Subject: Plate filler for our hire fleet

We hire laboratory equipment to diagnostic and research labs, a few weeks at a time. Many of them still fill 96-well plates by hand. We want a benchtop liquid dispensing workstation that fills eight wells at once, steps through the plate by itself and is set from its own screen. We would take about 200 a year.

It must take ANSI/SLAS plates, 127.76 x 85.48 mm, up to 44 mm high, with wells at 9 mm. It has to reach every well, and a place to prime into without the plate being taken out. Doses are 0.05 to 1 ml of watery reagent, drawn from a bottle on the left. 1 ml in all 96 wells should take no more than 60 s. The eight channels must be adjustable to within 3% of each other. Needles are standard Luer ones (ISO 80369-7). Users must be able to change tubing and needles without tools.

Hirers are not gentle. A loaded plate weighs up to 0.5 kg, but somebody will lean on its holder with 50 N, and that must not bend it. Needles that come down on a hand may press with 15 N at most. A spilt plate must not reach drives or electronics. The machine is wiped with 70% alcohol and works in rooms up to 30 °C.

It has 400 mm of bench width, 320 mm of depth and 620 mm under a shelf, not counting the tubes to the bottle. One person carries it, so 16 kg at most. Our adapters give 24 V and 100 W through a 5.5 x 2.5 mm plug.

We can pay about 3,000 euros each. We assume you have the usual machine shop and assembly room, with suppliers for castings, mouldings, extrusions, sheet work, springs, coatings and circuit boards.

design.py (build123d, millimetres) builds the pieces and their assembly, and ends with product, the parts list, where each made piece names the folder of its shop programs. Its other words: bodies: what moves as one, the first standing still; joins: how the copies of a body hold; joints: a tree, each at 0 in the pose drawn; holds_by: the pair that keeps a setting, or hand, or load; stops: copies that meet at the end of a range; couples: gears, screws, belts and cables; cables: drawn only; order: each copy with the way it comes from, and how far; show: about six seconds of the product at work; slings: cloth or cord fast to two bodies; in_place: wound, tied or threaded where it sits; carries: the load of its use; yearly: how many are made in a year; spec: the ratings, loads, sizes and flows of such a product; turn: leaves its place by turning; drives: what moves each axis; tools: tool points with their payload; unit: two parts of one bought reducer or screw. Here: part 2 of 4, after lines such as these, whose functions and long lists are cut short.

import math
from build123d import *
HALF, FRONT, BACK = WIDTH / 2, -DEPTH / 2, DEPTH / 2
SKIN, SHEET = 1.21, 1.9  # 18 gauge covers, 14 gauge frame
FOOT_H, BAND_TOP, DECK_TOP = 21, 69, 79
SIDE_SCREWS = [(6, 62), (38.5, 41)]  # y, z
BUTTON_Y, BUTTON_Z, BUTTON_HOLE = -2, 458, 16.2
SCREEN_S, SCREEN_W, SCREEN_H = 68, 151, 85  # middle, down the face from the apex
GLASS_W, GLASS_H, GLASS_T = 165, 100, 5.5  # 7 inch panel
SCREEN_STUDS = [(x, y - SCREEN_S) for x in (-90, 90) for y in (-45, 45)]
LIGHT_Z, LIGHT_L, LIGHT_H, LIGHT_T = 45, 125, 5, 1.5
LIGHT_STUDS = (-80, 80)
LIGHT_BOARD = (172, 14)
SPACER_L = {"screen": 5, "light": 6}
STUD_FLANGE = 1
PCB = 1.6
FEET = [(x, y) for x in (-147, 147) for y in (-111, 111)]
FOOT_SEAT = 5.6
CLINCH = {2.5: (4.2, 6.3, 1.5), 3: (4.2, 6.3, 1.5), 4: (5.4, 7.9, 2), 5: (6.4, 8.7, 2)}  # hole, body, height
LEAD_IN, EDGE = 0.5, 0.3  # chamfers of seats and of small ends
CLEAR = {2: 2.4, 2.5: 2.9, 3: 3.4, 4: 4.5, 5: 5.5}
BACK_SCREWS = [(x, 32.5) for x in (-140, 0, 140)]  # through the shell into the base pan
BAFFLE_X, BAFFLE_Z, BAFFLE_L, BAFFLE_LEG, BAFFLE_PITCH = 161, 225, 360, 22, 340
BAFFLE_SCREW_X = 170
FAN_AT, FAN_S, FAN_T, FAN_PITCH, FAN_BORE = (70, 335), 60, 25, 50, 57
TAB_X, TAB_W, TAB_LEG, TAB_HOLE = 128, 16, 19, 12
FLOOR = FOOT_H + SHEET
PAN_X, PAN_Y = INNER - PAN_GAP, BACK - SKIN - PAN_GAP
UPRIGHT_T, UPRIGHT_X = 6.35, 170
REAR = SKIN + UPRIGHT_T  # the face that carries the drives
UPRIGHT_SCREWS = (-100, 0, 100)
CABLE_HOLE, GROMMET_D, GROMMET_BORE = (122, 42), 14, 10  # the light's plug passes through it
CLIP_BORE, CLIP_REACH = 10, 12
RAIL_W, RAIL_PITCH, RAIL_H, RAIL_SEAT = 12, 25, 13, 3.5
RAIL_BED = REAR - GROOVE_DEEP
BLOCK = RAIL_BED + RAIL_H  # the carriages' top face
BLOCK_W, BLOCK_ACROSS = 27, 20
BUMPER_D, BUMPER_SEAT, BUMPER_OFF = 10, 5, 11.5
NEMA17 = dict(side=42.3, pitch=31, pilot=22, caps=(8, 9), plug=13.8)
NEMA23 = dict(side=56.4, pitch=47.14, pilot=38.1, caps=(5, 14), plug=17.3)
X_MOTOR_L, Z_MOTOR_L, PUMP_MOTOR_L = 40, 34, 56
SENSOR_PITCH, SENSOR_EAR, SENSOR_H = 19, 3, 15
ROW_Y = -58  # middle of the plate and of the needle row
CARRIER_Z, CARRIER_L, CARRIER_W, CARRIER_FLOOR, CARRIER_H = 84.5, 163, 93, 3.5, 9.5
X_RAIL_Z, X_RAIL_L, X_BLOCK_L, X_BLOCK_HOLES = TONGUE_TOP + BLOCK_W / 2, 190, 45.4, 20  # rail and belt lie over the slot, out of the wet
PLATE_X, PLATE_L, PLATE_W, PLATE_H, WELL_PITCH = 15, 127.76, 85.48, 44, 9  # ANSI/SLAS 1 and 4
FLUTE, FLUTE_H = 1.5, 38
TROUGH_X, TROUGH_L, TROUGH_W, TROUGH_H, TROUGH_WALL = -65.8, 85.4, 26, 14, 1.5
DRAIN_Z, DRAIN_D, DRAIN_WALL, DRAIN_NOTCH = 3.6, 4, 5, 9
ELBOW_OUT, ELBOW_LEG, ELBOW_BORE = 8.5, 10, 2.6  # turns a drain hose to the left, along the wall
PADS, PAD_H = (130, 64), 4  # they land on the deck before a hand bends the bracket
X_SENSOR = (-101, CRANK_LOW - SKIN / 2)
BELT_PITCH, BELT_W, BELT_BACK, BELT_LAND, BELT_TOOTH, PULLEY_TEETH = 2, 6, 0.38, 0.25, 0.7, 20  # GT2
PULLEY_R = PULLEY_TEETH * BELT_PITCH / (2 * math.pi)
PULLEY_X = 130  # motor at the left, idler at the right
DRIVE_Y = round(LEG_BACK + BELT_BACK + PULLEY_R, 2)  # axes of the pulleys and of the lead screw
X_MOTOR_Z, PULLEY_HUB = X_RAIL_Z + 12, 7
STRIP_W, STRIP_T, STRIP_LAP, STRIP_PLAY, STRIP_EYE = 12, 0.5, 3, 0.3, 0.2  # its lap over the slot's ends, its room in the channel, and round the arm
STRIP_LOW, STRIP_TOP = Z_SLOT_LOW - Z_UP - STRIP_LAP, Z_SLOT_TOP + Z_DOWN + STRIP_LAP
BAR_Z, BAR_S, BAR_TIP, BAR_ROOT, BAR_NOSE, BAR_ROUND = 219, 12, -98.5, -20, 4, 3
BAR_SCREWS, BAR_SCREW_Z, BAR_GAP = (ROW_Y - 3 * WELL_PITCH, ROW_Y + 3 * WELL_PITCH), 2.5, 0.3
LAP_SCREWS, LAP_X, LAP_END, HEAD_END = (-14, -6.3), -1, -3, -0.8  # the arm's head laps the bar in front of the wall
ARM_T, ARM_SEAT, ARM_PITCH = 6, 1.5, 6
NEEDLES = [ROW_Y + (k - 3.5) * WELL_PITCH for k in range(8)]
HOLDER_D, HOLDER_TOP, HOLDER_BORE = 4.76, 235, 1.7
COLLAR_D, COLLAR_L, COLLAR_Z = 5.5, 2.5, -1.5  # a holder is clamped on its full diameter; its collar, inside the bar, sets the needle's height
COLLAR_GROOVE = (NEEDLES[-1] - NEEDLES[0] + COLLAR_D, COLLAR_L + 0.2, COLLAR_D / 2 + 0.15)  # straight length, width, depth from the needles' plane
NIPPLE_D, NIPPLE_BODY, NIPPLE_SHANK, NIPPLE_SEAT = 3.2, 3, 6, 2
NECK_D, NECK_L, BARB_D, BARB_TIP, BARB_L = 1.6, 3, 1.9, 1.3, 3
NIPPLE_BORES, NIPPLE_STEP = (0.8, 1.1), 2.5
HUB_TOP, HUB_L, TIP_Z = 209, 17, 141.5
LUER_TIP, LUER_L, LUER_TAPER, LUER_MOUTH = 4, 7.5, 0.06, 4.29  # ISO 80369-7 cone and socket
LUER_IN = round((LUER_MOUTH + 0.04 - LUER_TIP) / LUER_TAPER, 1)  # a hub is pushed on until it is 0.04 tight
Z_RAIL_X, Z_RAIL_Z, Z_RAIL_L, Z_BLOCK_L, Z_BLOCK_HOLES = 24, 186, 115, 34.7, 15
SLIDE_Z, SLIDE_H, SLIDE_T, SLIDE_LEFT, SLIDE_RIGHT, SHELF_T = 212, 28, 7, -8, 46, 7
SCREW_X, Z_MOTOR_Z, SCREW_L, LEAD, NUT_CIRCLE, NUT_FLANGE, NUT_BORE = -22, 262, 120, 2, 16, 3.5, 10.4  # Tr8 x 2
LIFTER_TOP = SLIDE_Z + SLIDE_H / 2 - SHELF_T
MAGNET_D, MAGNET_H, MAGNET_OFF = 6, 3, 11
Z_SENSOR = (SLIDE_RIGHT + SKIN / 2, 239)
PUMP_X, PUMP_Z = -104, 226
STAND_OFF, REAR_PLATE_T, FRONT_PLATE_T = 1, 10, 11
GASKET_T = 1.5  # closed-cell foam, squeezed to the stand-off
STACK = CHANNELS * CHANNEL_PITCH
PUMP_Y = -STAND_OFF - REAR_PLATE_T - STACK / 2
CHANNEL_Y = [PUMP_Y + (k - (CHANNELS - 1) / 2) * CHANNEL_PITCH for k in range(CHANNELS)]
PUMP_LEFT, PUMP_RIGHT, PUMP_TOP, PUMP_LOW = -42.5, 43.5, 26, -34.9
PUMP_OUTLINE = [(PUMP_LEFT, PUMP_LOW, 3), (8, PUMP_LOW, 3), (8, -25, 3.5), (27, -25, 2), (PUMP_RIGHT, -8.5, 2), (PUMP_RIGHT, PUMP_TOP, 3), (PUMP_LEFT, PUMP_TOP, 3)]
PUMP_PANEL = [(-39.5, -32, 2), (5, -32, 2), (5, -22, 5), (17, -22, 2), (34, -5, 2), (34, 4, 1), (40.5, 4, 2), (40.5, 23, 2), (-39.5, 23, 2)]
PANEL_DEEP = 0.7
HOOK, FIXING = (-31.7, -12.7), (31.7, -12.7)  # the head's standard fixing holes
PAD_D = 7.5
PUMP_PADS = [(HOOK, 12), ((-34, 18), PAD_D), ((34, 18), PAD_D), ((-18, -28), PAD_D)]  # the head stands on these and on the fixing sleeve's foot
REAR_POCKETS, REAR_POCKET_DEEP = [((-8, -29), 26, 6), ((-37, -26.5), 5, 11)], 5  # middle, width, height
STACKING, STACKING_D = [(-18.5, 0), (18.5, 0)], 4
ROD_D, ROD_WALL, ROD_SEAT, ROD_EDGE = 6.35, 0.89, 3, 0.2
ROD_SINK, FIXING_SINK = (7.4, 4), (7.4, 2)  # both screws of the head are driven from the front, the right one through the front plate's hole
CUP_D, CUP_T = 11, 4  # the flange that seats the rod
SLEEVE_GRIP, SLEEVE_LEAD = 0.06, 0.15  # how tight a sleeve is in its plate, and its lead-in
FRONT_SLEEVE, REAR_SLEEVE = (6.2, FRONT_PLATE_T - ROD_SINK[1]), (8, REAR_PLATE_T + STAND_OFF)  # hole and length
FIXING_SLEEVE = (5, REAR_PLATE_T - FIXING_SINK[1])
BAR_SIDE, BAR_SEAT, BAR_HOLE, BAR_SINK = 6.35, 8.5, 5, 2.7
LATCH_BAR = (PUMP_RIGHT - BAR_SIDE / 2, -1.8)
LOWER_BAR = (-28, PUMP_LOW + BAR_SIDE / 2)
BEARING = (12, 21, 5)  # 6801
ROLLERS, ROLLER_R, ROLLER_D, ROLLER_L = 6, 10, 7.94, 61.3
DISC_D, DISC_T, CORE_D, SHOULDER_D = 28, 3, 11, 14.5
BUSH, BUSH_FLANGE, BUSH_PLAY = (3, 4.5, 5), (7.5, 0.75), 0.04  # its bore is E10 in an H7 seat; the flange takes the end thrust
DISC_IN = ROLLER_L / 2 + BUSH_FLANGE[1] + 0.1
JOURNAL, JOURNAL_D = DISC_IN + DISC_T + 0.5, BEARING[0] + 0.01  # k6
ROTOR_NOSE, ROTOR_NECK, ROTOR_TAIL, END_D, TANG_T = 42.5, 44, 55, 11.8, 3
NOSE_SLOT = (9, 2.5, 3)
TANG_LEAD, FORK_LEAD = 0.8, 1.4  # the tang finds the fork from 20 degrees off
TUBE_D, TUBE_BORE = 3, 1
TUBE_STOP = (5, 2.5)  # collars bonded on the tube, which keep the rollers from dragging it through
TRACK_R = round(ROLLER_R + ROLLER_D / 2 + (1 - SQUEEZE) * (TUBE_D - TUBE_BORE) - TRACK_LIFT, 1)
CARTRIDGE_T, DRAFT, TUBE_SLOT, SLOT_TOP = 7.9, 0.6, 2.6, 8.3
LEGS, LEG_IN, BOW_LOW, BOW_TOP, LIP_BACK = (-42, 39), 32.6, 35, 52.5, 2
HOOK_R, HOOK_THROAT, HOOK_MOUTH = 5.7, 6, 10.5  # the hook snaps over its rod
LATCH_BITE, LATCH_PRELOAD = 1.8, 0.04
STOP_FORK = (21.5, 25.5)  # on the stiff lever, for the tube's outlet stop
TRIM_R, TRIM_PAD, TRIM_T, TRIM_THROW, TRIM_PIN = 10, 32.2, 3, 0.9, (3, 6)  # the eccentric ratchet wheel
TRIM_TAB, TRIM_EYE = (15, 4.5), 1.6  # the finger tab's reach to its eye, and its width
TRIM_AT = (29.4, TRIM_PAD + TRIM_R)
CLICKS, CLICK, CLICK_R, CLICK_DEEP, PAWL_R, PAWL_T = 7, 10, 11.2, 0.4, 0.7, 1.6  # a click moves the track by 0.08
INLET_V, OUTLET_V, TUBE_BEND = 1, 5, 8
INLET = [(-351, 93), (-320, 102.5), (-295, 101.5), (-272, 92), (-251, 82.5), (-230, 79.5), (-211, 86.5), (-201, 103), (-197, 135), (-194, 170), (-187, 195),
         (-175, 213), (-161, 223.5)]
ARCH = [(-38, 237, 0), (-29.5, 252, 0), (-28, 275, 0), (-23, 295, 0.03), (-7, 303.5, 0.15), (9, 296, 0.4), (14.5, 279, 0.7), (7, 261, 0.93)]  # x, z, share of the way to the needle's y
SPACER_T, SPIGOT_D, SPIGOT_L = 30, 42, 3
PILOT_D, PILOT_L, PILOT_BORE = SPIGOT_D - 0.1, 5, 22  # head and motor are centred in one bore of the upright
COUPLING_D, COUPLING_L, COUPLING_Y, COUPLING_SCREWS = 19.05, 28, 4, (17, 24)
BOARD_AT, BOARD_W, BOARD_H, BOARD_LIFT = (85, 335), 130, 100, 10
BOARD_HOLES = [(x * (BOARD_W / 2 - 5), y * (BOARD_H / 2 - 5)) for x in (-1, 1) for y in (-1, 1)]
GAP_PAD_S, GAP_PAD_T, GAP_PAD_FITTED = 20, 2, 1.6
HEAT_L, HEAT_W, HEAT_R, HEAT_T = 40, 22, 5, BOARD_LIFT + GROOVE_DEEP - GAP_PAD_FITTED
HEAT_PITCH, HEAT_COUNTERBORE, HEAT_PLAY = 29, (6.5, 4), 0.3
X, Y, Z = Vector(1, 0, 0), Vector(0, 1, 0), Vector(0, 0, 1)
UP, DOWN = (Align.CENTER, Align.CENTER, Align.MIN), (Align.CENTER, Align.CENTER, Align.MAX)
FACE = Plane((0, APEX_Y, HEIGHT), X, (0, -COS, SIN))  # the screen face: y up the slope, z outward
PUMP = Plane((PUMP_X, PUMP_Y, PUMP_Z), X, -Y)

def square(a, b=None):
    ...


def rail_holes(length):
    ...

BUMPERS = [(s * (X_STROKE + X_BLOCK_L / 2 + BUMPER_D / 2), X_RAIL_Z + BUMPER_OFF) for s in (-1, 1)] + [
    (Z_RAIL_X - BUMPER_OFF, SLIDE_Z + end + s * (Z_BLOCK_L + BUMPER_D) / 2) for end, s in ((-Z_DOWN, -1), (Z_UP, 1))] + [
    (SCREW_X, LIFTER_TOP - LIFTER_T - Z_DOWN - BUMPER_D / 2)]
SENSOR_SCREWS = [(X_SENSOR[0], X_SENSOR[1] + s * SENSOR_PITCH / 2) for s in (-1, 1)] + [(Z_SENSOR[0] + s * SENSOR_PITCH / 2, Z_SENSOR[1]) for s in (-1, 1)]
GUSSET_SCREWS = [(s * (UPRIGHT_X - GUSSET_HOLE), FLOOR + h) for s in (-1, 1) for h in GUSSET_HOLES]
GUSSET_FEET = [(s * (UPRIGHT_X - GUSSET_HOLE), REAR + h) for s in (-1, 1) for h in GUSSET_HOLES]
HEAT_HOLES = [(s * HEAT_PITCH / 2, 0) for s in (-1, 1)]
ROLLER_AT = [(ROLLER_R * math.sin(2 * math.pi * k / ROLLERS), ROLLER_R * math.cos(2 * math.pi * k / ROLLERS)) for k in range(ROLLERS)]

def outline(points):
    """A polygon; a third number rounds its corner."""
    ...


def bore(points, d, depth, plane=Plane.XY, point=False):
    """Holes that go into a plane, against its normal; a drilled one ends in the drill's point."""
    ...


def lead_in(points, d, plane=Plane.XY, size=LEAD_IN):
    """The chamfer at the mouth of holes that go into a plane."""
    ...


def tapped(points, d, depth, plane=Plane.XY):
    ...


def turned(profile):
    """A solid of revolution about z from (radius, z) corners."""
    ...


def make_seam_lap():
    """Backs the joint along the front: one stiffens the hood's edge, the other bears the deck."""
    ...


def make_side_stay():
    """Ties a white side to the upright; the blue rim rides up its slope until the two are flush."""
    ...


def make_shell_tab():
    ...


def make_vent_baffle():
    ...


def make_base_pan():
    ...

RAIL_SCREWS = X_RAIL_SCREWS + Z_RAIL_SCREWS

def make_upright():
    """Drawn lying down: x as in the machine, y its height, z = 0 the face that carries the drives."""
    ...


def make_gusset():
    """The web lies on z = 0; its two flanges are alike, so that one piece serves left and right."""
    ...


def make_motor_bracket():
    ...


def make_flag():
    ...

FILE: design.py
def make_cover_strip():
    """Hangs on the arm by its eye and travels with it, so that the slot is covered at every height."""
    with BuildPart() as strip:
        with BuildSketch():
            with Locations((0, (STRIP_LOW + STRIP_TOP) / 2 - BAR_Z)):
                SlotOverall(STRIP_TOP - STRIP_LOW, STRIP_W, rotation=90)
            with Locations((0, -STRIP_EYE / 2)):
                Rectangle(ARM_T + STRIP_EYE, BAR_S + STRIP_EYE, mode=Mode.SUBTRACT)
        extrude(amount=STRIP_T)
    return strip.part


def collar_groove():
    """Runs along the needle row, half in the bar and half in its clamp."""
    length, width, deep = COLLAR_GROOVE
    with BuildPart() as groove:
        with BuildSketch(Plane.YZ), Locations((ROW_Y, COLLAR_Z)):
            SlotCenterToCenter(length, width)
        extrude(amount=deep, both=True)
    return groove.part


def make_needle_bar():  # the bar for 96-well plates, with a fixed pitch of 9 mm
    h, nose = BAR_S / 2, BAR_TIP + BAR_NOSE
    with BuildPart() as bar:
        with BuildSketch():
            add(outline([(-h, BAR_TIP, BAR_ROUND), (h, BAR_TIP, BAR_ROUND), (h, nose), (0, nose), (0, BAR_ROOT), (LAP_X, BAR_ROOT), (LAP_X, LAP_END),
                         (-h, LAP_END)]))
            with Locations(*[(0, y) for y in NEEDLES]):
                Circle(HOLDER_D / 2, mode=Mode.SUBTRACT)
        extrude(amount=h, both=True)
        add(collar_groove(), mode=Mode.SUBTRACT)
        add(bore([(y, BAR_SCREW_Z) for y in BAR_SCREWS], 2, h, Plane.YZ), mode=Mode.SUBTRACT)
        add(bore([(y, 0) for y in LAP_SCREWS], 3, h, Plane.YZ), mode=Mode.SUBTRACT)
    return bar.part


CLAMP_SINK = (4.2, 2.2)


def make_needle_clamp():
    h, nose = BAR_S / 2, BAR_TIP + BAR_NOSE + 0.1
    with BuildPart() as clamp:
        with BuildSketch():
            add(outline([(BAR_GAP, nose), (h, nose), (h, BAR_ROOT), (BAR_GAP, BAR_ROOT)]))
            with Locations(*[(0, y) for y in NEEDLES]):
                Circle(HOLDER_D / 2, mode=Mode.SUBTRACT)
        extrude(amount=h, both=True)
        add(collar_groove(), mode=Mode.SUBTRACT)
        with Locations(*[Plane((h, y, BAR_SCREW_Z), Y, X).location for y in BAR_SCREWS]):
            CounterBoreHole(CLEAR[2] / 2, CLAMP_SINK[0] / 2, CLAMP_SINK[1])
    return clamp.part


LUER_ROOT = LUER_TIP + LUER_TAPER * LUER_L
COLLAR = [BAR_Z - HUB_TOP + COLLAR_Z + s * COLLAR_L / 2 for s in (-1, 1)]
SHANK_D, SHANK_GROOVE = NIPPLE_SEAT + 0.05, (1.8, 1.3)  # the acetal flows into the groove and locks the shank


def make_needle_holder():
    top, r, b, s = HOLDER_TOP - HUB_TOP, HOLDER_D / 2, HOLDER_BORE / 2, NIPPLE_SEAT / 2
    with BuildPart() as holder:
        add(turned([(b, -LUER_IN), (LUER_TIP / 2, -LUER_IN), (LUER_ROOT / 2, LUER_L - LUER_IN), (r, LUER_L - LUER_IN + 0.5), (r, top), (s + EDGE, top),
                    (s, top - EDGE), (s, top - NIPPLE_SHANK - 1), (b, top - NIPPLE_SHANK - 1)]))
        with Locations((0, 0, COLLAR[0])):
            add(make_ring(HOLDER_BORE, COLLAR_D, COLLAR_L))
    return holder.part


NIPPLE_TOP = NIPPLE_BODY + NECK_L + BARB_L


def make_nipple():
    """Its shank is pressed into the holder up to the body, and the tube is pushed over its barb."""
    small, large, r, neck = NIPPLE_BORES[0] / 2, NIPPLE_BORES[1] / 2, SHANK_D / 2, NIPPLE_BODY + NECK_L
    with BuildPart() as nipple:
        add(turned([(large, -NIPPLE_SHANK), (r - 0.15, -NIPPLE_SHANK), (r, 0.5 - NIPPLE_SHANK), (r, 0), (NIPPLE_D / 2, 0), (NIPPLE_D / 2, NIPPLE_BODY),
                    (NECK_D / 2, NIPPLE_BODY), (NECK_D / 2, neck), (BARB_D / 2, neck), (BARB_D / 2, neck + EDGE), (BARB_TIP / 2, NIPPLE_TOP), (small, NIPPLE_TOP),
                    (small, NIPPLE_STEP + 0.6 * (large - small)), (large, NIPPLE_STEP)]))
        with Locations((0, 0, -(NIPPLE_SHANK + SHANK_GROOVE[1]) / 2)):
            add(make_ring(SHANK_GROOVE[0], NIPPLE_D, SHANK_GROOVE[1]), mode=Mode.SUBTRACT)
    return nipple.part


# ---- Pump head
BEARING_SEAT = JOURNAL + BEARING[2] - STACK / 2 + 0.1  # from a plate's inner face
DISC_ROOM = (DISC_D + 2, DISC_IN + DISC_T + 0.5 - STACK / 2)
SEAT_D, ROD_BORE, CUP_ROOM = BEARING[1] - 0.06, 6.4, CUP_D + 0.3  # press fit, slip fit, clear
PIN_HOLES = {1: BUSH[0] + 0.03, -1: BUSH[0] - 0.03}  # a roller's pin slips through the front disc and is pressed flush in the rear one; a punch frees it
LIP_D, NOTCH_R, BAR_TAP = 16, 1.7, 8
BAR_PLACES = [(LATCH_BAR, X), (LOWER_BAR, -Y)]  # and the way that each bar's screws face


def pump_plate(thick, way, sleeve_d):
    """An end plate whose inner face lies on z = 0; way is 1 for the front one and -1 for the rear one."""
    side = BAR_SIDE / 2
    with BuildPart() as plate:
        extrude(outline(PUMP_OUTLINE), amount=way * thick)
        for at, d, deep in (((0, 0), *DISC_ROOM), ((0, 0), SEAT_D, BEARING_SEAT), ((0, 0), LIP_D, thick), (HOOK, CUP_ROOM, CUP_T), (HOOK, sleeve_d, thick)):
            with BuildSketch(), Locations(at):
                Circle(d / 2)
            extrude(amount=way * deep, mode=Mode.SUBTRACT)
        for at, d, z, size in (((0, 0), SEAT_D, DISC_ROOM[1], LEAD_IN), (HOOK, sleeve_d, CUP_T, EDGE)):
            add(lead_in([(0, 0)], d, Plane((*at, way * z), X, Z * -way), size), mode=Mode.SUBTRACT)
        for at, out in BAR_PLACES:
            with BuildSketch(Plane(at, out, Z)):
                with Locations((1, 0)):
                    Rectangle(BAR_SIDE + 2, BAR_SIDE + 0.1)
                with Locations((NOTCH_R - side, -side), (NOTCH_R - side, side)):  # corner reliefs
                    Circle(NOTCH_R)
            extrude(amount=way * BAR_SEAT, mode=Mode.SUBTRACT)
            add(tapped([(0, 0)], 2.5, BAR_TAP, Plane(Vector(*at, way * BAR_HOLE) - out * side, Z, out)), mode=Mode.SUBTRACT)
    return plate.part


BOSSES = [((0, 0), 22), (STACKING[0], 7), (STACKING[1], 7), (HOOK, 9)]


def make_front_plate():
    top = Plane.XY.offset(FRONT_PLATE_T)
    with BuildPart() as plate:
        add(pump_plate(FRONT_PLATE_T, 1, FRONT_SLEEVE[0]))
        with BuildSketch(top):
            add(outline(PUMP_PANEL))
            for at, d in BOSSES:
                with Locations(at):
                    Circle(d / 2, mode=Mode.SUBTRACT)
        extrude(amount=-PANEL_DEEP, mode=Mode.SUBTRACT)
        for points, d, deep in ((STACKING, STACKING_D, FRONT_PLATE_T), ([FIXING], 3, FRONT_PLATE_T), ([HOOK], *ROD_SINK)):
            add(bore(points, d, deep, top), mode=Mode.SUBTRACT)
    return plate.part


def make_rear_plate():
    back = Plane.XY.offset(-REAR_PLATE_T)
    with BuildPart() as plate:
        add(pump_plate(REAR_PLATE_T, -1, REAR_SLEEVE[0]))
        with BuildSketch():
            for at, w, h in REAR_POCKETS:
                with Locations(at):
                    RectangleRounded(w, h, 2)
        extrude(amount=-REAR_POCKET_DEEP, mode=Mode.SUBTRACT)
        with BuildSketch(back):
            for at, d in PUMP_PADS:
                with Locations(at):
                    Circle(d / 2)
        extrude(amount=-STAND_OFF)
        with BuildSketch(back):
            Circle(PILOT_D / 2)
            Circle(PILOT_BORE / 2, mode=Mode.SUBTRACT)
        extrude(amount=-PILOT_L)
        chamfer(plate.faces().sort_by(Axis.Z)[0].outer_wire().edges(), LEAD_IN)
        for at, d, deep in ((HOOK, *REAR_SLEEVE), (FIXING, FIXING_SLEEVE[0], REAR_PLATE_T), (FIXING, *FIXING_SINK)):
            add(bore([at], d, deep), mode=Mode.SUBTRACT)
        add(lead_in([(0, 0)], FIXING_SLEEVE[0], Plane((*FIXING, -REAR_PLATE_T), X, -Z), EDGE), mode=Mode.SUBTRACT)
    return plate.part


def sleeve(hole, length, flange_d, flange_t, bore_d):
    """Its flange's free face lies on z = 0, and its shank is pressed into a hole of the plate."""
    r, b = (hole + SLEEVE_GRIP) / 2, bore_d / 2
    return turned([(b, 0), (flange_d / 2, 0), (flange_d / 2, flange_t), (r, flange_t), (r, length - LEAD_IN), (r - SLEEVE_LEAD, length), (b, length)])


def rod_sleeve(hole, length):
    """Its flange lies flush in a plate's inner face and seats the hook rod."""
    mouth = Plane((0, 0, 0), X, -Z)
    with BuildPart() as cup:
        add(sleeve(hole, length, CUP_D, CUP_T, CLEAR[4]))
        add([bore([(0, 0)], ROD_BORE, ROD_SEAT, mouth), lead_in([(0, 0)], ROD_BORE, mouth, EDGE)], mode=Mode.SUBTRACT)
    return cup.part


def make_front_sleeve():
    """The long screw's head bears on its end."""
    return rod_sleeve(*FRONT_SLEEVE)


def make_rear_sleeve():
    """Its end stands on the wall, level with the pads, and its flange holds the rear plate on them."""
    return rod_sleeve(*REAR_SLEEVE)


def make_fixing_sleeve():
    """Its foot stands on the wall; the short screw's flanged head bears on its end and laps the plate."""
    return sleeve(FIXING_SLEEVE[0], STAND_OFF + FIXING_SLEEVE[1], PAD_D, STAND_OFF, CLEAR[3])


def make_pump_gasket():
    with BuildPart() as gasket:
        with BuildSketch():
            add(outline(PUMP_OUTLINE))
            Circle(SPIGOT_D / 2, mode=Mode.SUBTRACT)
            for at, d in PUMP_PADS + [(FIXING, PAD_D)]:
                with Locations(at):
                    Circle(d / 2 + 0.1, mode=Mode.SUBTRACT)
        extrude(amount=GASKET_T)
    return gasket.part


ROD_L = STACK + 2 * ROD_SEAT


def make_hook_rod():
    """A tube round the head's long screw, clamped between the two sleeves."""
    with BuildPart() as rod:
        Cylinder(ROD_D / 2, ROD_L)
        chamfer(rod.edges().filter_by(GeomType.CIRCLE), ROD_EDGE)
        Hole(ROD_D / 2 - ROD_WALL)
    return rod.part


PUMP_BAR_L, PUMP_BAR_HOLES = STACK + 2 * BAR_SEAT - 0.4, (-STACK / 2 - BAR_HOLE, STACK / 2 + BAR_HOLE)
BAR_SINK_D = 4.7


def make_pump_bar():
    with BuildPart() as bar:
        Box(PUMP_BAR_L, BAR_SIDE, BAR_SIDE)
        with Locations(*[(x, 0, BAR_SIDE / 2) for x in PUMP_BAR_HOLES]):
            CounterBoreHole(CLEAR[2.5] / 2, BAR_SINK_D / 2, BAR_SINK)
    return bar.part


def rotor_profile(way, end):
    """Radius and z from the core out to one end."""
    disc, seat = DISC_IN + DISC_T, JOURNAL + BEARING[2]
    corners = [(CORE_D / 2, DISC_IN), (DISC_D / 2, DISC_IN), (DISC_D / 2, disc), (SHOULDER_D / 2, disc), (SHOULDER_D / 2, JOURNAL), (JOURNAL_D / 2, JOURNAL),
               (JOURNAL_D / 2, seat), (END_D / 2, seat + EDGE), (END_D / 2, end - EDGE), (END_D / 2 - EDGE, end), (0, end)]
    return [(r, way * z) for r, z in corners]


def make_rotor():
    with BuildPart() as rotor:
        add(turned(rotor_profile(1, ROTOR_NOSE)[::-1] + rotor_profile(-1, ROTOR_TAIL)))
        for way, d in PIN_HOLES.items():
            add(bore(ROLLER_AT, d, DISC_T, Plane(Z * way * (DISC_IN + DISC_T), X, Z * way)), mode=Mode.SUBTRACT)
        with BuildSketch(Plane.XY.offset(ROTOR_NOSE)):  # the slot in the nose
            SlotOverall(*NOSE_SLOT[:2])
        extrude(amount=-NOSE_SLOT[2], mode=Mode.SUBTRACT)
        for side in (-1, 1):  # the tang
            flat, tip = side * TANG_T / 2, -ROTOR_TAIL
            cheek = outline([(flat, -ROTOR_NECK), (flat, tip + TANG_LEAD), (flat - side * TANG_LEAD, tip), (side * END_D, tip), (side * END_D, -ROTOR_NECK)])
            extrude(Plane.YZ * cheek, amount=END_D, both=True, mode=Mode.SUBTRACT)
    return rotor.part


BUSH_DRILL, BUSH_SEAT = BUSH[1] - 0.2, BUSH[2] + 0.5


def make_roller():
    with BuildPart() as roller:
        Cylinder(ROLLER_D / 2, ROLLER_L)
        chamfer(roller.edges().filter_by(GeomType.CIRCLE), EDGE)
        Hole(BUSH_DRILL / 2)
        for way in (Z, -Z):
            end = Plane(way * ROLLER_L / 2, X, way)
            add([bore([(0, 0)], BUSH[1], BUSH_SEAT, end), lead_in([(0, 0)], BUSH[1], end, EDGE)], mode=Mode.SUBTRACT)
    return roller.part


def cartridge_profile():
    """A stiff lever from the hook over the track. Its thin left wall carries the bow, from which the latch leg hangs."""
    bar, top, under = LATCH_BAR[0] - BAR_SIDE / 2, LATCH_BAR[1] + BAR_SIDE / 2 + 0.2, LATCH_BAR[1] - BAR_SIDE / 2 - 0.05
    u, v, seat = *HOOK, ROD_D / 2 + 0.1
    face, tooth, lip = bar + LATCH_PRELOAD, bar + LATCH_BITE, u - seat + HOOK_THROAT
    hook = [(-39.5, v + 4, 5), (-39.5, v - HOOK_R, 7), (u + HOOK_R, v - HOOK_R, HOOK_R - 0.3), (u + HOOK_R, v + 3, 1.5), (lip, v + 3, 0.8), (lip, v + 1.9),
            (u + seat, v + 0.6), (u + seat, v - seat, seat - 0.3), (u - seat, v - seat, seat - 0.3), (u - seat, v + HOOK_MOUTH, 3)]
    fork = [(STOP_FORK[0], 9, 1), (STOP_FORK[0], 0.5, 1), (STOP_FORK[1], 0.5, 1), (STOP_FORK[1], 9, 1)]
    lever = [(-21, v + HOOK_MOUTH, 2), (-16, 9, 1.5), *fork, (30, 9, 2), (30, TRIM_PAD, 1), (24, TRIM_PAD, 2), (14, 25.3, 2), (10, 28, 4), (-10, 28, 4),
             (-14, 24, 2), (-38.5, 24, 1.5)]  # its end keeps a finger from bending the latch leg too far
    bow = [(-38.5, 41, 1.5), (-34.5, 41, 1), (-27, BOW_LOW, 4), (LEG_IN, BOW_LOW, 1.2)]
    latch = [(LEG_IN, -5, 3), (27.5, -21, 1), (31, -22.3, 1), (tooth, under - 1), (tooth, under), (face, under), (face, top), (LEGS[1], top)]
    with BuildSketch() as profile:
        add(outline([(LEGS[0], BOW_TOP, 12), (LEGS[0], -1, 5), *hook, *lever, *bow, *latch, (LEGS[1], BOW_TOP, 10)]))
        Circle(TRACK_R, mode=Mode.SUBTRACT)
        fillet(profile.vertices().sort_by_distance((0, 0, 0))[:2], 1)
    return profile.sketch


def drafted(profile, z, amount):
    """A prism that narrows away from the level z."""
    level = Plane((0, 0, z), X, Z * amount)
    with BuildPart() as prism:
        extrude(Plane.XY.offset(z) * profile, amount=abs(amount), dir=level.z_dir)
        draft([face for face in prism.faces() if abs(face.normal_at().Z) < 0.01], level, DRAFT)
    return prism.part


def cartridge_recess():
    """A pocket in the bow, whose lower rim stands back from the face as a lip."""
    pocket = outline([(-38, 44, 0.8), (-32.5, 44, 1), (-25.5, 37.5, 2), (6.5, 37.5, 1), (6.5, 49, 1), (-35, 49, 4)])
    lip = outline([(-37.5, BOW_LOW - 1, 0.5), (6, BOW_LOW - 1, 0.5), (6, 45, 0.5), (-37.5, 45, 0.5)])
    return drafted(pocket, CARTRIDGE_T, -5) + drafted(lip, CARTRIDGE_T, -LIP_BACK)


def cartridge_coring():  # keeps the walls even
    bow = outline([(9.5, 37.5, 1), (15.3, 37.5, 1), (15.3, 49.5, 1), (9.5, 49.5, 1)])
    lever = outline([(-39.5, 11.2, 1), (-13.3, 11.2, 0.6), (-7.5, 17.9, 14), (7.5, 17.9, 14), (13.3, 11.2, 0.6), (27.6, 11.2, 0.8),
                     (27.6, 29.7, 0.8), (24.8, 29.7, 1), (14, 22.4, 3), (9, 25.5, 2), (-9, 25.5, 2), (-13, 21.6, 2), (-39.5, 21.6, 1)])
    leg = outline([(35, 11.2, 0.6), (36.6, 11.2, 0.6), (36.6, 28.5, 0.6), (35, 28.5, 0.6)])
    pin = bore([TRIM_AT], TRIM_PIN[0] - 0.05, (CARTRIDGE_T + TRIM_PIN[1]) / 2, Plane.XY.offset((CARTRIDGE_T + TRIM_PIN[1]) / 2))
    return [drafted(shape, 0, 5) for shape in (bow, lever, leg)] + [pin]


def widening(start, middle, section, reach):
    """A slot that runs along u from start to reach, and widens on its way."""
    root = Plane((start, middle, CARTRIDGE_T / 2), Y, X * (reach - start))
    with BuildPart() as slot:
        extrude(root * section, amount=abs(reach - start), dir=root.z_dir)
        draft([face for face in slot.faces() if abs(face.normal_at().X) < 0.01], root, -DRAFT)
    return slot.part


def tube_slot(way, reach=50):
    """In the left leg (-1), or in the fork and the right leg (1)."""
    with BuildSketch() as section:
        SlotOverall(40, TUBE_SLOT)
    return widening(-14 if way < 0 else STOP_FORK[0] - 2, SLOT_TOP - 20, section.sketch, way * reach)


def wheel_slot(reach=50):
    """The trim wheel's room in the bow's corner; its end wall has the ratchet's notches."""
    u, v = TRIM_AT
    with BuildSketch() as section:
        Rectangle(40, TRIM_T + 0.3)
    with BuildPart() as slot:
        with BuildSketch():
            with Locations(TRIM_AT):
                Circle(CLICK_R)
                with PolarLocations(CLICK_R + CLICK_DEEP - PAWL_R, CLICKS, 180 - CLICK * (CLICKS - 1) / 2, CLICK * CLICKS):
                    Circle(PAWL_R)
            with Locations((0, BOW_LOW - 1)):
                Rectangle(3 * u, BOW_TOP, align=(Align.CENTER, Align.MAX), mode=Mode.SUBTRACT)
            add(outline([(u - 7, v), (u - 7, BOW_TOP + 2), (reach, BOW_TOP + 2), (reach, 31), (LEG_IN - 1.3, 31), (LEG_IN - 1.3, BOW_LOW - 1), (u, BOW_LOW - 1)]))
        extrude(amount=CARTRIDGE_T)
        add(widening(u - CLICK_R - 1, v, section.sketch, reach), mode=Mode.INTERSECT)
    return slot.part


def make_cartridge():
    with BuildPart() as cartridge:
        add(drafted(cartridge_profile(), 0, CARTRIDGE_T))
        add([cartridge_recess(), *cartridge_coring(), tube_slot(-1), tube_slot(1), wheel_slot()], mode=Mode.SUBTRACT)
    return cartridge.part


PAWL_SLIT, PAWL_ARC = 1.2, (115, 190)


def make_trim_wheel():
    """An eccentric that bears on the lever: turning its tab up closes the track. The nose of a sprung part of its rim clicks in the cartridge's notches."""
    slit = TRIM_R - PAWL_T - PAWL_SLIT / 2
    with BuildPart() as wheel:
        with BuildSketch():
            with Locations((-TRIM_THROW, 0)):
                Circle(TRIM_R)
                SlotArc(Edge.make_circle(slit, start_angle=PAWL_ARC[0], end_angle=PAWL_ARC[1]), PAWL_SLIT, mode=Mode.SUBTRACT)
                with PolarLocations(slit, 1, PAWL_ARC[1]):
                    Rectangle(TRIM_R, PAWL_SLIT, align=(Align.MIN, Align.CENTER), mode=Mode.SUBTRACT)
            with Locations((PAWL_R - CLICK_R - CLICK_DEEP, 0)):
                Circle(PAWL_R - 0.02)
            with Locations((TRIM_TAB[0] / 2, 0)):
                SlotCenterToCenter(*TRIM_TAB)
            with Locations((TRIM_TAB[0], 0)):
                Circle(TRIM_EYE / 2, mode=Mode.SUBTRACT)
            Circle(TRIM_PIN[0] / 2 + 0.05, mode=Mode.SUBTRACT)
        extrude(amount=TRIM_T)
    return wheel.part


SPIGOT, SPACER_BORE = SPIGOT_D - 0.06, NEMA23["pilot"] + 0.1


def make_motor_spacer():
    with BuildPart() as spacer:
        with BuildSketch():
            RectangleRounded(NEMA23["side"], NEMA23["side"], 4)
            with Locations(*square(NEMA23["pitch"])):
                Circle(CLEAR[4] / 2, mode=Mode.SUBTRACT)
        extrude(amount=-SPACER_T)
        Cylinder(SPIGOT / 2, SPIGOT_L, align=UP)
        chamfer(spacer.edges().sort_by(Axis.Z)[-1], LEAD_IN)
        Hole(SPACER_BORE / 2)
        add(lead_in([(0, 0)], SPACER_BORE, Plane((0, 0, -SPACER_T), X, -Z)), mode=Mode.SUBTRACT)
    return spacer.part


PUMP_SHAFT, FORK, COUPLING_SLOT = 8, TANG_T + 0.4, ROTOR_TAIL + PUMP_Y - COUPLING_Y + 0.5


def make_coupling():
    with BuildPart() as coupling:
        Cylinder(COUPLING_D / 2, COUPLING_L, align=DOWN)
        Hole(PUMP_SHAFT / 2)
        chamfer(coupling.edges().filter_by(GeomType.CIRCLE), LEAD_IN)
        half = [(FORK / 2 + FORK_LEAD, 0), (FORK / 2, -FORK_LEAD), (FORK / 2, -COUPLING_SLOT)]
        extrude(Plane.YZ * outline(half + [(-y, z) for y, z in half[::-1]]), amount=COUPLING_D, both=True, mode=Mode.SUBTRACT)
        for z in COUPLING_SCREWS:
            add(bore([(0, 0)], 4, COUPLING_D / 2, Plane((0, COUPLING_D / 2, -z), X, Y)), mode=Mode.SUBTRACT)
    return coupling.part


# ---- Cooling of the pump's driver
def make_heat_block():
    """Stands on thermal paste in a pocket of the upright, and leads the driver's heat into it."""
    with BuildPart() as block:
        with BuildSketch():
            RectangleRounded(HEAT_L, HEAT_W, HEAT_R)
        extrude(amount=HEAT_T)
        chamfer(block.edges().group_by(Axis.Z)[0], EDGE)
        with Locations(Plane.XY.offset(HEAT_T)), Locations(*HEAT_HOLES):
            CounterBoreHole(CLEAR[3] / 2, HEAT_COUNTERBORE[0] / 2, HEAT_COUNTERBORE[1])
    return block.part

def make_gap_pad():
    """Bought. It sticks on the block, and the controller's back squeezes it."""
    with BuildPart() as pad:
        Box(GAP_PAD_S, GAP_PAD_S, GAP_PAD_T, align=UP)
    return pad.part


# ---- Circuit boards, bare
def board(w, h, holes):
    with BuildPart() as pcb:
        with BuildSketch():
            Rectangle(w, h)
            with Locations(*holes):
                Circle(1.6, mode=Mode.SUBTRACT)
        extrude(amount=PCB)
    return pcb.part


def make_controller():
    return board(BOARD_W, BOARD_H, BOARD_HOLES)


def make_light_board():
    return board(*LIGHT_BOARD, [(x, 0) for x in LIGHT_STUDS])


# ---- Bought fasteners
KEY = {2: 1.5, 2.5: 2, 3: 2.5, 4: 3, 5: 4}


def screw(head, d, length, key, top, deep):
    """A socket screw from its head's corners, listed from the shank outward and up."""
    with BuildPart() as part:
        add(turned([(0, -length), (0.38 * d, -length), (d / 2, 0.12 * d - length), *head, (0, top)]))
        with BuildSketch(Plane.XY.offset(top)):
            RegularPolygon(key / 2, 6, major_radius=False)
        extrude(amount=-deep, mode=Mode.SUBTRACT)
    return part.part


def make_cap_screw(d, length):
    r = {2: 3.8, 2.5: 4.5, 3: 5.5, 4: 7, 5: 8.5}[d] / 2
    return screw([(d / 2, 0), (r, 0), (r, 0.9 * d), (r - 0.09 * d, d)], d, length, KEY[d], d, 0.55 * d)


def make_button_screw(d, length):
    r, h = 0.95 * d, 0.55 * d
    return screw([(d / 2, 0), (r, 0), (r, 0.15 * h), (0.9 * r, 0.42 * h), (0.7 * r, 0.76 * h), (0.44 * r, h)], d, length, {2.5: 1.5, 3: 2, 4: 2.5}[d], h, 0.65 * h)


def make_flange_screw(length):
    """ISO 7380-2 M3."""
    return screw([(1.5, 0), (3.45, 0), (3.45, 0.5), (2.6, 0.7), (2, 1.3), (1.3, 1.65)], 3, length, 2, 1.65, 1.1)


def make_sunk_screw(d, length):
    return screw([(d / 2, -0.62 * d), (1.12 * d, 0)], d, length, 2, 0, 1.3)


def make_set_screw(d, length):
    return screw([(d / 2, 0)], d, length, d / 2, 0, 0.4 * length)


def make_fan_screw():
    return screw([(2.75, 0), (5.5, 0), (5.5, 1.8), (3.2, 4)], 5.5, 9.5, 3, 4, 2)


def make_ring(bore_d, outer_d, length):
    return turned([(bore_d / 2, 0), (outer_d / 2, 0), (outer_d / 2, length), (bore_d / 2, length)])


def make_nut(d, flats, height):
    with BuildPart() as nut:
        with BuildSketch():
            RegularPolygon(flats / 2, 6, major_radius=False)
            Circle(d / 2, mode=Mode.SUBTRACT)
        extrude(amount=height)
    return nut.part


def make_flange_nut():
    with BuildPart() as nut:
        add([make_nut(4, 7, 4.6), turned([(2, 0), (5, 0), (5, 0.8), (3.4, 1.5), (2, 1.5)])])
    return nut.part


def make_clinch_nut(d):
    hole, body, h = CLINCH[d]
    return turned([(d / 2, -0.9), (hole / 2, -0.9), (hole / 2, 0), (body / 2, 0), (body / 2, h), (d / 2, h)])


STUD_L = 12


def make_stud(d):
    r = d / 2
    return turned([(0, 0), (r + 0.75, 0), (r + 0.75, STUD_FLANGE), (r - 0.17, STUD_FLANGE), (r - 0.17, 2), (r, 2), (r, STUD_L - 0.3), (r - 0.3, STUD_L),
                   (0, STUD_L)])


def make_clinch_stud():
    return turned([(0, 0), (1.5, 0), (1.5, STUD_L - 0.36), (1.15, STUD_L), (0, STUD_L)])


def make_standoff():
    with BuildPart() as standoff:
        add(make_nut(3, 5.5, BOARD_LIFT))
        with Locations((0, 0, -6)):
            Cylinder(1.5, BOARD_LIFT, align=UP)
    return standoff.part


def make_pin(d, length, edge=EDGE):
    return turned([(0, 0), (d / 2 - edge, 0), (d / 2, edge), (d / 2, length - edge), (d / 2 - edge, length), (0, length)])


def make_roller_bush():
    inner, outer, (flange, t) = (BUSH[0] + BUSH_PLAY) / 2, BUSH[1] / 2, BUSH_FLANGE
    return turned([(inner, t - BUSH[2]), (outer - 0.3, t - BUSH[2]), (outer, t - BUSH[2] + 0.5), (outer, 0), (flange / 2, 0), (flange / 2, t), (inner + 0.2, t), (inner, t - 0.2)])


def make_foot():
    return turned([(2.65, 0), (14, 0), (10.5, -FOOT_H, 2), (5.5, -FOOT_H), (5.5, -FOOT_SEAT), (2.65, -FOOT_SEAT)])


def make_pad():
    return turned([(0, 0), (5, 0), (4.2, -PAD_H), (0, -PAD_H)])


def make_bumper():
    return turned([(1.6, 0), (BUMPER_D / 2, 0), (BUMPER_D / 2, 10), (3, 10), (3, BUMPER_SEAT), (1.6, BUMPER_SEAT)])


def make_grommet():
    r, b, t = GROMMET_D / 2, GROMMET_BORE / 2, UPRIGHT_T
    return turned([(b, -1.5), (r + 1, -1.5), (r + 1, 0), (r, 0), (r, t), (r + 2, t), (r + 2, t + 1.5), (b, t + 1.5)])


def make_cable_clip(d):
    """The loop lies along y; the tab reaches along x."""
    r = d / 2
    with BuildPart() as clip:
        with BuildSketch(Plane.XZ):
            Rectangle(CLIP_REACH + 5, 2, align=Align.MIN)
            with Locations((0, r + 1)):
                Circle(r + 1)
                Circle(r, mode=Mode.SUBTRACT)
        extrude(amount=5, both=True)
        with Locations((CLIP_REACH, 0, 2)):
            Hole(CLEAR[4] / 2)
    return clip.part


# ---- Bought drives and guides
def motor_block(size, top, tall, heads=0):
    with BuildPart() as block:
        with Locations((0, 0, top)):
            Box(size["side"], size["side"], tall, align=DOWN)
        chamfer(block.edges().filter_by(Axis.Z), 4)
        if heads:  # room for the screws' heads
            with PolarLocations(size["pitch"] / math.sqrt(2), 4, 45), Locations((5, 0, top)), Locations(Rot(180, 0, 0)):
                Box(10, 2 * heads, tall, align=UP, mode=Mode.SUBTRACT)
                with Locations((-5, 0)):
                    Cylinder(heads, tall, align=UP, mode=Mode.SUBTRACT)
    return block.part


PLUG_L, PLUG_IN = 8, 5


def make_motor_plug(size, grip=0.06):
    """It goes in toward -z; the rib keys it."""
    with BuildPart() as plug:
        with BuildSketch():
            Rectangle(size["plug"] + grip, 4.5)
            with Locations((0, 2.25)):
                Rectangle(6, 1)
        extrude(amount=PLUG_L)
    return plug.part


def motor_socket(size, length):
    """The floor of the leads' socket, in the rear cap."""
    return Plane((0, -size["side"] / 2 - 1, size["caps"][1] / 2 - length), X, -Y).location


def make_motor_caps(size, length, shaft):
    """End caps with the flange on z = 0 and the leads' socket at -y."""
    large, (front, rear) = size is NEMA23, size["caps"]
    with BuildPart() as caps:
        add([motor_block(size, 0, front), motor_block(size, rear - length, rear, 4.8 * large)])
        Cylinder(size["pilot"] / 2, 1.6 if large else 2, align=UP)
        with Locations((0, 0, 1 - front)):
            Cylinder(shaft / 2 + 0.1, 12, align=UP, mode=Mode.SUBTRACT)
        add(bore(square(size["pitch"]), *((5.1, front) if large else (3, 4.5))), mode=Mode.SUBTRACT)
        with Locations(motor_socket(size, length)):
            Box(size["plug"] + 2.2, 7, 2 * PLUG_IN)
            add(make_motor_plug(size, grip=0), mode=Mode.SUBTRACT)
    return caps.part


def make_motor_stator(size, length):
    return motor_block(size, -size["caps"][0], length - sum(size["caps"]), 4.8 * (size is NEMA23))


def make_motor_shaft(d, length, inside, flat=15):
    with BuildPart() as shaft:
        add(turned([(0, -inside), (d / 2, -inside), (d / 2, length - 0.5), (d / 2 - 0.5, length), (0, length)]))
        if flat:
            with Locations((0, d / 2 - 0.5, length)):
                Box(d, d, flat, align=(Align.CENTER, Align.MIN, Align.MAX), mode=Mode.SUBTRACT)
    return shaft.part


def make_lead_nut():
    with BuildPart() as nut:
        add(turned([(4.05, -10), (5.1, -10), (5.1, 0), (11, 0), (11, NUT_FLANGE), (5.1, NUT_FLANGE), (5.1, 5), (4.05, 5)]))
        with PolarLocations(NUT_CIRCLE / 2, 4, 45):
            Hole(1.75)
    return nut.part


def rail_bar(length, play=0):
    half = [(6 + play, -play), (6 + play, 3.6), (5 + play, 4.6), (5 + play, 5.4), (6 + play, 6.4), (6 + play, 7.6 + play), (5.6, 8 + play)]
    return extrude(Plane.YZ * outline(half + [(-y, z) for y, z in half[::-1]]), amount=length / 2, both=True, mode=Mode.PRIVATE)


def make_rail(length):
    with BuildPart() as rail:
        add(rail_bar(length))
        with Locations(*[(x, 0, 8) for x in rail_holes(length)]):
            CounterBoreHole(1.75, 3, 8 - RAIL_SEAT)
    return rail.part


def make_carriage(length, pitch):
    with BuildPart() as carriage:
        with Locations((0, 0, 3)):
            Box(length - 13, BLOCK_W, RAIL_H - 3, align=UP)
            Box(length, 26.2, RAIL_H - 3.5, align=UP)
        add(rail_bar(length, 0.15), mode=Mode.SUBTRACT)
        add(bore(square(pitch, BLOCK_ACROSS), 3, 3.5, Plane.XY.offset(RAIL_H)), mode=Mode.SUBTRACT)
    return carriage.part


def toothed_wheel(bore_d, flange_d, flange_t):
    """Seven wide between its flanges, about z = 0."""
    r = PULLEY_R - BELT_LAND
    with BuildPart() as wheel:
        with BuildSketch():
            Circle(r)
            with PolarLocations(r, PULLEY_TEETH, 180 / PULLEY_TEETH):
                RectangleRounded(2 * (BELT_TOOTH + 0.05), 1.3, 0.45, mode=Mode.SUBTRACT)
        extrude(amount=3.5, both=True)
        with Locations((0, 0, 3.5 + flange_t / 2), (0, 0, -3.5 - flange_t / 2)):
            Cylinder(flange_d / 2, flange_t)
        Hole(bore_d / 2)
    return wheel.part


PULLEY_SCREW_Z = -4.5 - PULLEY_HUB / 2


def make_pulley():
    with BuildPart() as pulley:
        add(toothed_wheel(5, 16, 1))
        with Locations((0, 0, -4.5 - PULLEY_HUB)):
            add(make_ring(5, 16, PULLEY_HUB))
        for way in (X, Y):
            add(bore([(0, 0)], 3, 8, Plane(way * 8 + Z * PULLEY_SCREW_Z, Z, way)), mode=Mode.SUBTRACT)
    return pulley.part


def make_idler_wheel():
    return toothed_wheel(7.6, 18, 0.8)


def belt_point(s, h):
    """The point s along the loop from the middle of the front run, and h outside the pitch line."""
    run, wrap = 2 * PULLEY_X, math.pi * PULLEY_R
    lap, s = divmod(s + PULLEY_X, run + wrap)
    turn = max(s - run, 0) / PULLEY_R
    x, y = min(s, run) - PULLEY_X + (PULLEY_R + h) * math.sin(turn), -(PULLEY_R + h) * math.cos(turn)
    return (-x, -y) if lap % 2 else (x, y)


BELT_TEETH = round(4 * PULLEY_X / BELT_PITCH) + PULLEY_TEETH


def make_belt():
    tooth = [(-0.6, 0), (-0.3, BELT_TOOTH), (0.3, BELT_TOOTH), (0.6, 0)]
    with BuildPart() as belt:
        with BuildSketch():
            SlotCenterToCenter(2 * PULLEY_X, 2 * (PULLEY_R + BELT_BACK))
            Polygon(*[belt_point((k + 0.5) * BELT_PITCH + u, -BELT_LAND - h) for k in range(BELT_TEETH) for u, h in tooth], align=None, mode=Mode.SUBTRACT)
        extrude(amount=BELT_W / 2, both=True)
    return belt.part


def make_sensor():
    with BuildPart() as sensor:
        with BuildSketch():
            SlotCenterToCenter(SENSOR_PITCH, 6.4)
            with Locations((-SENSOR_PITCH / 2, 0), (SENSOR_PITCH / 2, 0)):
                Circle(1.6, mode=Mode.SUBTRACT)
        extrude(amount=SENSOR_EAR)
        Box(13, 6.4, SENSOR_H, align=UP)
        with Locations((0, 0, SENSOR_H)):
            Box(5, 6.4, 9, align=DOWN, mode=Mode.SUBTRACT)
    return sensor.part


# ---- Bought electrics
SCREEN_DEEP = SKIN + SPACER_L["screen"]


def make_screen_glass():
    with BuildPart() as glass, Locations((0, 0, -SCREEN_DEEP)):
        Box(GLASS_W, GLASS_H, GLASS_T, align=UP)
    return glass.part


def make_screen_board():
    with BuildPart() as pcb:
        with Locations((0, 0, -SCREEN_DEEP - PCB)):
            add(board(190, 105, [(x, y + SCREEN_S) for x, y in SCREEN_STUDS]))
            with Locations((60, -38)):  # socket
                Box(22, 8, 6, align=DOWN)
            Box(60, 45, 3, align=DOWN)  # shield over the graphics chip
    return pcb.part


BUTTON_H, BUTTON_PUSH, BUTTON_DEEP = 3.5, 2.5, 33


def make_button_body():
    with BuildPart() as body:
        add(turned([(0, -26), (7, -26), (7, -15), (8, -15), (8, 0), (9, 0), (9, BUTTON_H - 0.8), (8.2, BUTTON_H), (6.1, BUTTON_H), (6.1, 1 - BUTTON_PUSH),
                    (0, 1 - BUTTON_PUSH)]))
        with Locations(*[(x, y, -26) for x, y in square(6)]):
            Box(0.5, 2.8, BUTTON_DEEP - 26, align=DOWN)
    return body.part


def make_button_cap():
    return turned([(0, 1), (6, 1), (6, BUTTON_H + 0.3, 0.3), (0, BUTTON_H + 0.3)])


def make_fan_frame():
    with BuildPart() as frame:
        with BuildSketch(Plane.XY, Plane.XY.offset(FAN_T - 4)):
            RectangleRounded(FAN_S, FAN_S, 4)
            with Locations(*square(FAN_PITCH)):
                Circle(2.15, mode=Mode.SUBTRACT)
        extrude(amount=4)
        Cylinder(FAN_S / 2 - 0.2, FAN_T, align=UP)
        Hole(FAN_BORE / 2)
        Cylinder(15.5, 3, align=UP)
        with PolarLocations(22, 3, -90):
            Box(14, 3.8, 3, align=UP)
    return frame.part


def make_fan_rotor():
    with BuildPart() as rotor:
        with Locations((0, 0, 3.4)):
            Cylinder(15.5, FAN_T - 4, align=UP)
        with Locations((0, 0, 14)), PolarLocations(20, 7):
            Box(12, 19, 1, rotation=(50, 0, 0))
    return rotor.part


JACK_DEEP, FUSE_DEEP = 18.5, 34


def make_jack():
    with BuildPart() as jack:
        add(turned([(0, -14), (6, -14), (6, 0), (6.9, 0), (6.9, 2), (3.15, 2), (3.15, -8), (1.2, -8), (1.2, 1), (0, 1)]))
        with Locations((0, 0, -14), (0, -4, -14)):
            Box(2.2, 0.4, JACK_DEEP - 14, align=DOWN)
    return jack.part


def make_fuse_holder():
    with BuildPart() as holder:
        add(turned([(0, -28), (5, -28), (5, -10), (6, -10), (6, 0), (7.5, 0), (7.5, 2), (6, 2), (6, 8, 1), (0, 8)]))
        with Locations((0, 0, -28), (0, -4, -28)):
            Box(2.8, 0.5, FUSE_DEEP - 28, align=DOWN)
    return holder.part


# ---- Bought wetted parts
def make_needle_hub():
    mouth, floor = LUER_MOUTH / 2, (LUER_MOUTH - LUER_TAPER * LUER_L) / 2
    return turned([(mouth, 0), (3.1, 0), (3.1, -1), (2.8, -1.2), (2.7, -11), (1.7, -HUB_L), (0.9, -HUB_L), (0.9, -11), (floor, -9), (floor, -LUER_L)])


def make_cannula():
    tip = TIP_Z - HUB_TOP  # drawn down, so that the smallest dose leaves as a jet and hangs no drop
    return turned([(0.3, tip), (0.5, tip), (0.9, tip + 2.5), (0.9, -11), (0.6, -11), (0.6, tip + 2.5)])


def make_elbow():
    """Its spigot goes into the trough toward -z, and its barb points to -x."""
    r, knee = DRAIN_D / 2, Plane((0, 0, ELBOW_OUT), Y, -X)
    with BuildPart() as elbow:
        add(turned([(0, -DRAIN_WALL), (r - 0.2, -DRAIN_WALL), (r + 0.03, 1 - DRAIN_WALL), (r + 0.03, 0), (3, 0), (3, 1), (r + 0.3, 1), (r + 0.3, ELBOW_OUT + r + 0.3),
                    (0, ELBOW_OUT + r + 0.3)]))
        add(knee * turned([(0, 0), (r, 0), (r, ELBOW_LEG - 3), (r + 0.4, ELBOW_LEG - 3), (r - 0.2, ELBOW_LEG), (0, ELBOW_LEG)]))
        add([bore([(0, 0)], ELBOW_BORE, DRAIN_WALL + ELBOW_OUT + 1.5, Plane.XY.offset(ELBOW_OUT + 1.5)),
             bore([(0, 0)], ELBOW_BORE - 0.1, ELBOW_LEG, knee.offset(ELBOW_LEG))], mode=Mode.SUBTRACT)
    return elbow.part


def make_stopper():
    r = ELBOW_BORE / 2 + 0.15
    return turned([(0, -DRAIN_WALL), (r - 0.5, -DRAIN_WALL), (r, 1 - DRAIN_WALL), (r, 0), (2.4, 0), (2.4, 2, 0.5), (0, 2)])


def make_well_plate():
    with BuildPart() as plate:
        with BuildSketch():
            RectangleRounded(PLATE_L, PLATE_W, 3.2)
        extrude(amount=2.5)
        with BuildSketch(Plane.XY.offset(2.5)):
            RectangleRounded(PLATE_L - 0.6, PLATE_W - 0.6, 1)
        extrude(amount=PLATE_H - 2.5)
        with BuildSketch(Plane.XY.offset(PLATE_H)), GridLocations(WELL_PITCH, WELL_PITCH, 12, 8):
            Circle(4)
        extrude(amount=1 - PLATE_H, mode=Mode.SUBTRACT)
        with BuildSketch(Plane.XY.offset(2.5)):  # flutes between the outer wells
            with GridLocations(WELL_PITCH, PLATE_W, 11, 2), Locations(Rot(0, 0, 45)):
                Rectangle(FLUTE, FLUTE)
            with GridLocations(PLATE_L, WELL_PITCH, 2, 7), Locations(Rot(0, 0, 45)):
                Rectangle(FLUTE, FLUTE)
        extrude(amount=FLUTE_H, mode=Mode.SUBTRACT)
    return plate.part


def make_tube(k):
    """Channel k, from its free inlet over the rotor and through the arch onto its nipple."""
    y, wrap = CHANNEL_Y[k], TRACK_R - TUBE_D / 2
    at = lambda u, v: Vector(PUMP_X + u, y, PUMP_Z + v)
    left, right = (math.asin((v + TUBE_BEND) / (wrap + TUBE_BEND)) for v in (INLET_V, OUTLET_V))
    start, end, holder = at(PUMP_LEFT - 3, INLET_V), at(PUMP_RIGHT + 6, OUTLET_V), Vector(0, NEEDLES[k], HOLDER_TOP + NIPPLE_TOP + 1)
    lift, drop = at(-(wrap + TUBE_BEND) * math.cos(left), INLET_V), at((wrap + TUBE_BEND) * math.cos(right), OUTLET_V)
    on, off = at(-wrap * math.cos(left), wrap * math.sin(left)), at(wrap * math.cos(right), wrap * math.sin(right))
    with BuildPart() as tube:
        with BuildLine() as path:
            inlet = Spline(*[(x, y, z) for x, z in INLET], start, tangents=(Vector(1, 0, 0.45).normalized(), X), tangent_scalars=(1, 1))
            Line(start, lift)
            TangentArc(lift, on, tangent=X)
            ThreePointArc(on, at(0, wrap), off)
            TangentArc(drop, off, tangent=-X)
            Line(drop, end)
            Spline(end, *[(x, y + share * (NEEDLES[k] - y), z) for x, z, share in ARCH], holder, tangents=(X, -Z), tangent_scalars=(1, 1))
            Line(holder, (0, NEEDLES[k], HOLDER_TOP + NIPPLE_BODY))
        with BuildSketch(Plane(inlet @ 0, z_dir=inlet % 0)):
            Circle(TUBE_D / 2)
            Circle(TUBE_BORE / 2, mode=Mode.SUBTRACT)
        sweep(path=path.wire())  # round all along; the rollers press it flat
        with Locations(Plane(at(LEGS[0], INLET_V), Y, -X), Plane(at(STOP_FORK[1], OUTLET_V), Y, X)):
            add(make_ring(TUBE_D - 1, *TUBE_STOP))
    return tube.part


def at(point, way=Z, x=None):
    """A place whose z points along way."""
    return Plane(point, x or (Y if abs(Vector(way).X) > 0.9 else X), way).location


def rear(points, y, way=Y):
    return [at((x, y, z), way) for x, z in points]


def under(points, z, way=-Z):
    return [at((x, y, z), way) for x, y in points]


def flank(x, way):
    return [at((s * x, y, z), X * (s * way)) for s in (-1, 1) for y, z in SIDE_SCREWS]


def screen(deep):
    return [FACE.location * at((x, y, -deep), -Z) for x, y in SCREEN_STUDS]


def light(deep):
    return rear([(x, LIGHT_Z) for x in LIGHT_STUDS], FRONT + SKIN + deep)


MOTORS = [at((-PULLEY_X, DRIVE_Y, X_MOTOR_Z), -Z), at((SCREW_X, DRIVE_Y, Z_MOTOR_Z), -Z), at((PUMP_X, REAR + SPACER_T, PUMP_Z), -Y)]
PLUGS = [motor * motor_socket(*size) for motor, size in zip(MOTORS, ((NEMA17, X_MOTOR_L), (NEMA17, Z_MOTOR_L), (NEMA23, PUMP_MOTOR_L)))]

if __name__ == "__main__":
    m3x6, m3x8, m3x10 = (make_cap_screw(3, length) for length in (6, 8, 10))
    pan3x5, pan3x6, pan4x8 = make_button_screw(3, 5), make_button_screw(3, 6), make_button_screw(4, 8)
    clinch3, clinch5, stud3, nut3 = make_clinch_nut(3), make_clinch_nut(5), make_stud(3), make_nut(3, 5.5, 2.4)
    tab, baffle, gusset, bracket, flag, sensor, bar = make_shell_tab(), make_vent_baffle(), make_gusset(), make_motor_bracket(), make_flag(), make_sensor(), make_pump_bar()
    foot, bumper, clip, standoff, pin, bush = make_foot(), make_bumper(), make_cable_clip(CLIP_BORE), make_standoff(), make_pin(BUSH[0], 2 * (DISC_IN + DISC_T)), make_roller_bush()
    lap, stay, wheel, magnet = make_seam_lap(), make_side_stay(), make_trim_wheel(), make_pin(MAGNET_D, MAGNET_H, 0.15)
    roller, cartridge, holder, hub, cannula = make_roller(), make_cartridge(), make_needle_holder(), make_needle_hub(), make_cannula()
    inner_ring, outer_ring = make_ring(BEARING[0], 14.9, BEARING[2]), make_ring(15.1, *BEARING[1:])
    pump, button = PUMP.location, at((HALF, BUTTON_Y, BUTTON_Z), X)
    x_rail, (x_motor, z_motor, pump_motor) = at((0, RAIL_BED, X_RAIL_Z), Y), MOTORS
    pulley, slide, comb = Pos(-PULLEY_X, DRIVE_Y, X_RAIL_Z), Pos(0, BLOCK, SLIDE_Z), Pos(0, 0, BAR_Z)
    carrier, cover, fan = Pos(0, ROW_Y, CARRIER_Z), BACK + SKIN, at((FAN_AT[0], BACK, FAN_AT[1]), -Y)
    lifter, drain = Pos(SCREW_X, DRIVE_Y, LIFTER_TOP), carrier * at((TROUGH_X, TROUGH_L / 2, CARRIER_FLOOR + DRAIN_Z), Y)
    baffle_holes = [(x, BAFFLE_Z + z) for x, z in square(2 * BAFFLE_SCREW_X, BAFFLE_PITCH)]
    tab_holes = [(x, FRONT + SKIN + TAB_HOLE) for x in (-TAB_X, TAB_X)]
    bar_places = [pump * at(place, out, Z) for place, out in BAR_PLACES]
    assembly = Compound(children=[
        Pos(0, 0, FOOT_H) * make_base_pan(),  # Base pan-1
        *[p * clinch5 for p in under(FEET, FLOOR, Z)],  # Foot nut
        *[p * make_clinch_nut(2.5) for p in flank(PAN_X - SHEET, -1)],  # Side nut
        *[p * clinch3 for p in rear(BACK_SCREWS, PAN_Y - SHEET, -Y)],  # Back nut
        *[p * foot for p in under(FEET, FOOT_H, Z)],  # Foot
        *[p * make_cap_screw(5, 10) for p in under(FEET, FOOT_H - FOOT_SEAT)],  # Foot screw
        at((0, REAR, 0), -Y) * make_upright(),  # Upright-1
        *[p * make_button_screw(3, 10) for p in under([(x, SKIN + UPRIGHT_T / 2) for x in UPRIGHT_SCREWS], FOOT_H)],  # Upright screw
        at((-UPRIGHT_X, REAR, FLOOR), X, Y) * gusset,  # Gusset-1
        at((UPRIGHT_X, REAR, FLOOR), -X, Z) * gusset,  # Gusset-2
        *[p * make_clinch_nut(4) for p in under(GUSSET_FEET, FLOOR + SHEET, Z)],  # Gusset nut
        *[p * pan4x8 for p in rear(GUSSET_SCREWS, REAR + SHEET) + under(GUSSET_FEET, FOOT_H)],  # Gusset screw
        x_rail * make_rail(X_RAIL_L),  # Carrier rail-1
        x_rail * make_carriage(X_BLOCK_L, X_BLOCK_HOLES),  # Carrier carriage-1
        at((Z_RAIL_X, RAIL_BED, Z_RAIL_Z), Y, Z) * make_rail(Z_RAIL_L),  # Comb rail-1
        at((Z_RAIL_X, RAIL_BED, SLIDE_Z), Y, Z) * make_carriage(Z_BLOCK_L, Z_BLOCK_HOLES),  # Comb carriage-1
        *[p * m3x8 for p in rear(RAIL_SCREWS, RAIL_BED + RAIL_SEAT)],  # Rail screw
        *[p * bumper for p in rear(BUMPERS, REAR)],  # Bumper
        *[p * m3x10 for p in rear(BUMPERS, REAR + BUMPER_SEAT)],  # Bumper screw
        at((X_SENSOR[0], REAR, X_SENSOR[1]), Y, Z) * sensor,  # Home sensor-1
        at((Z_SENSOR[0], REAR, Z_SENSOR[1]), Y) * sensor,  # Home sensor-2
        *[p * m3x8 for p in rear(SENSOR_SCREWS, REAR + SENSOR_EAR)],  # Sensor screw
        Pos(-PULLEY_X, REAR, X_MOTOR_Z) * bracket,  # Motor bracket-1
        Pos(SCREW_X, REAR, Z_MOTOR_Z) * bracket,  # Motor bracket-2
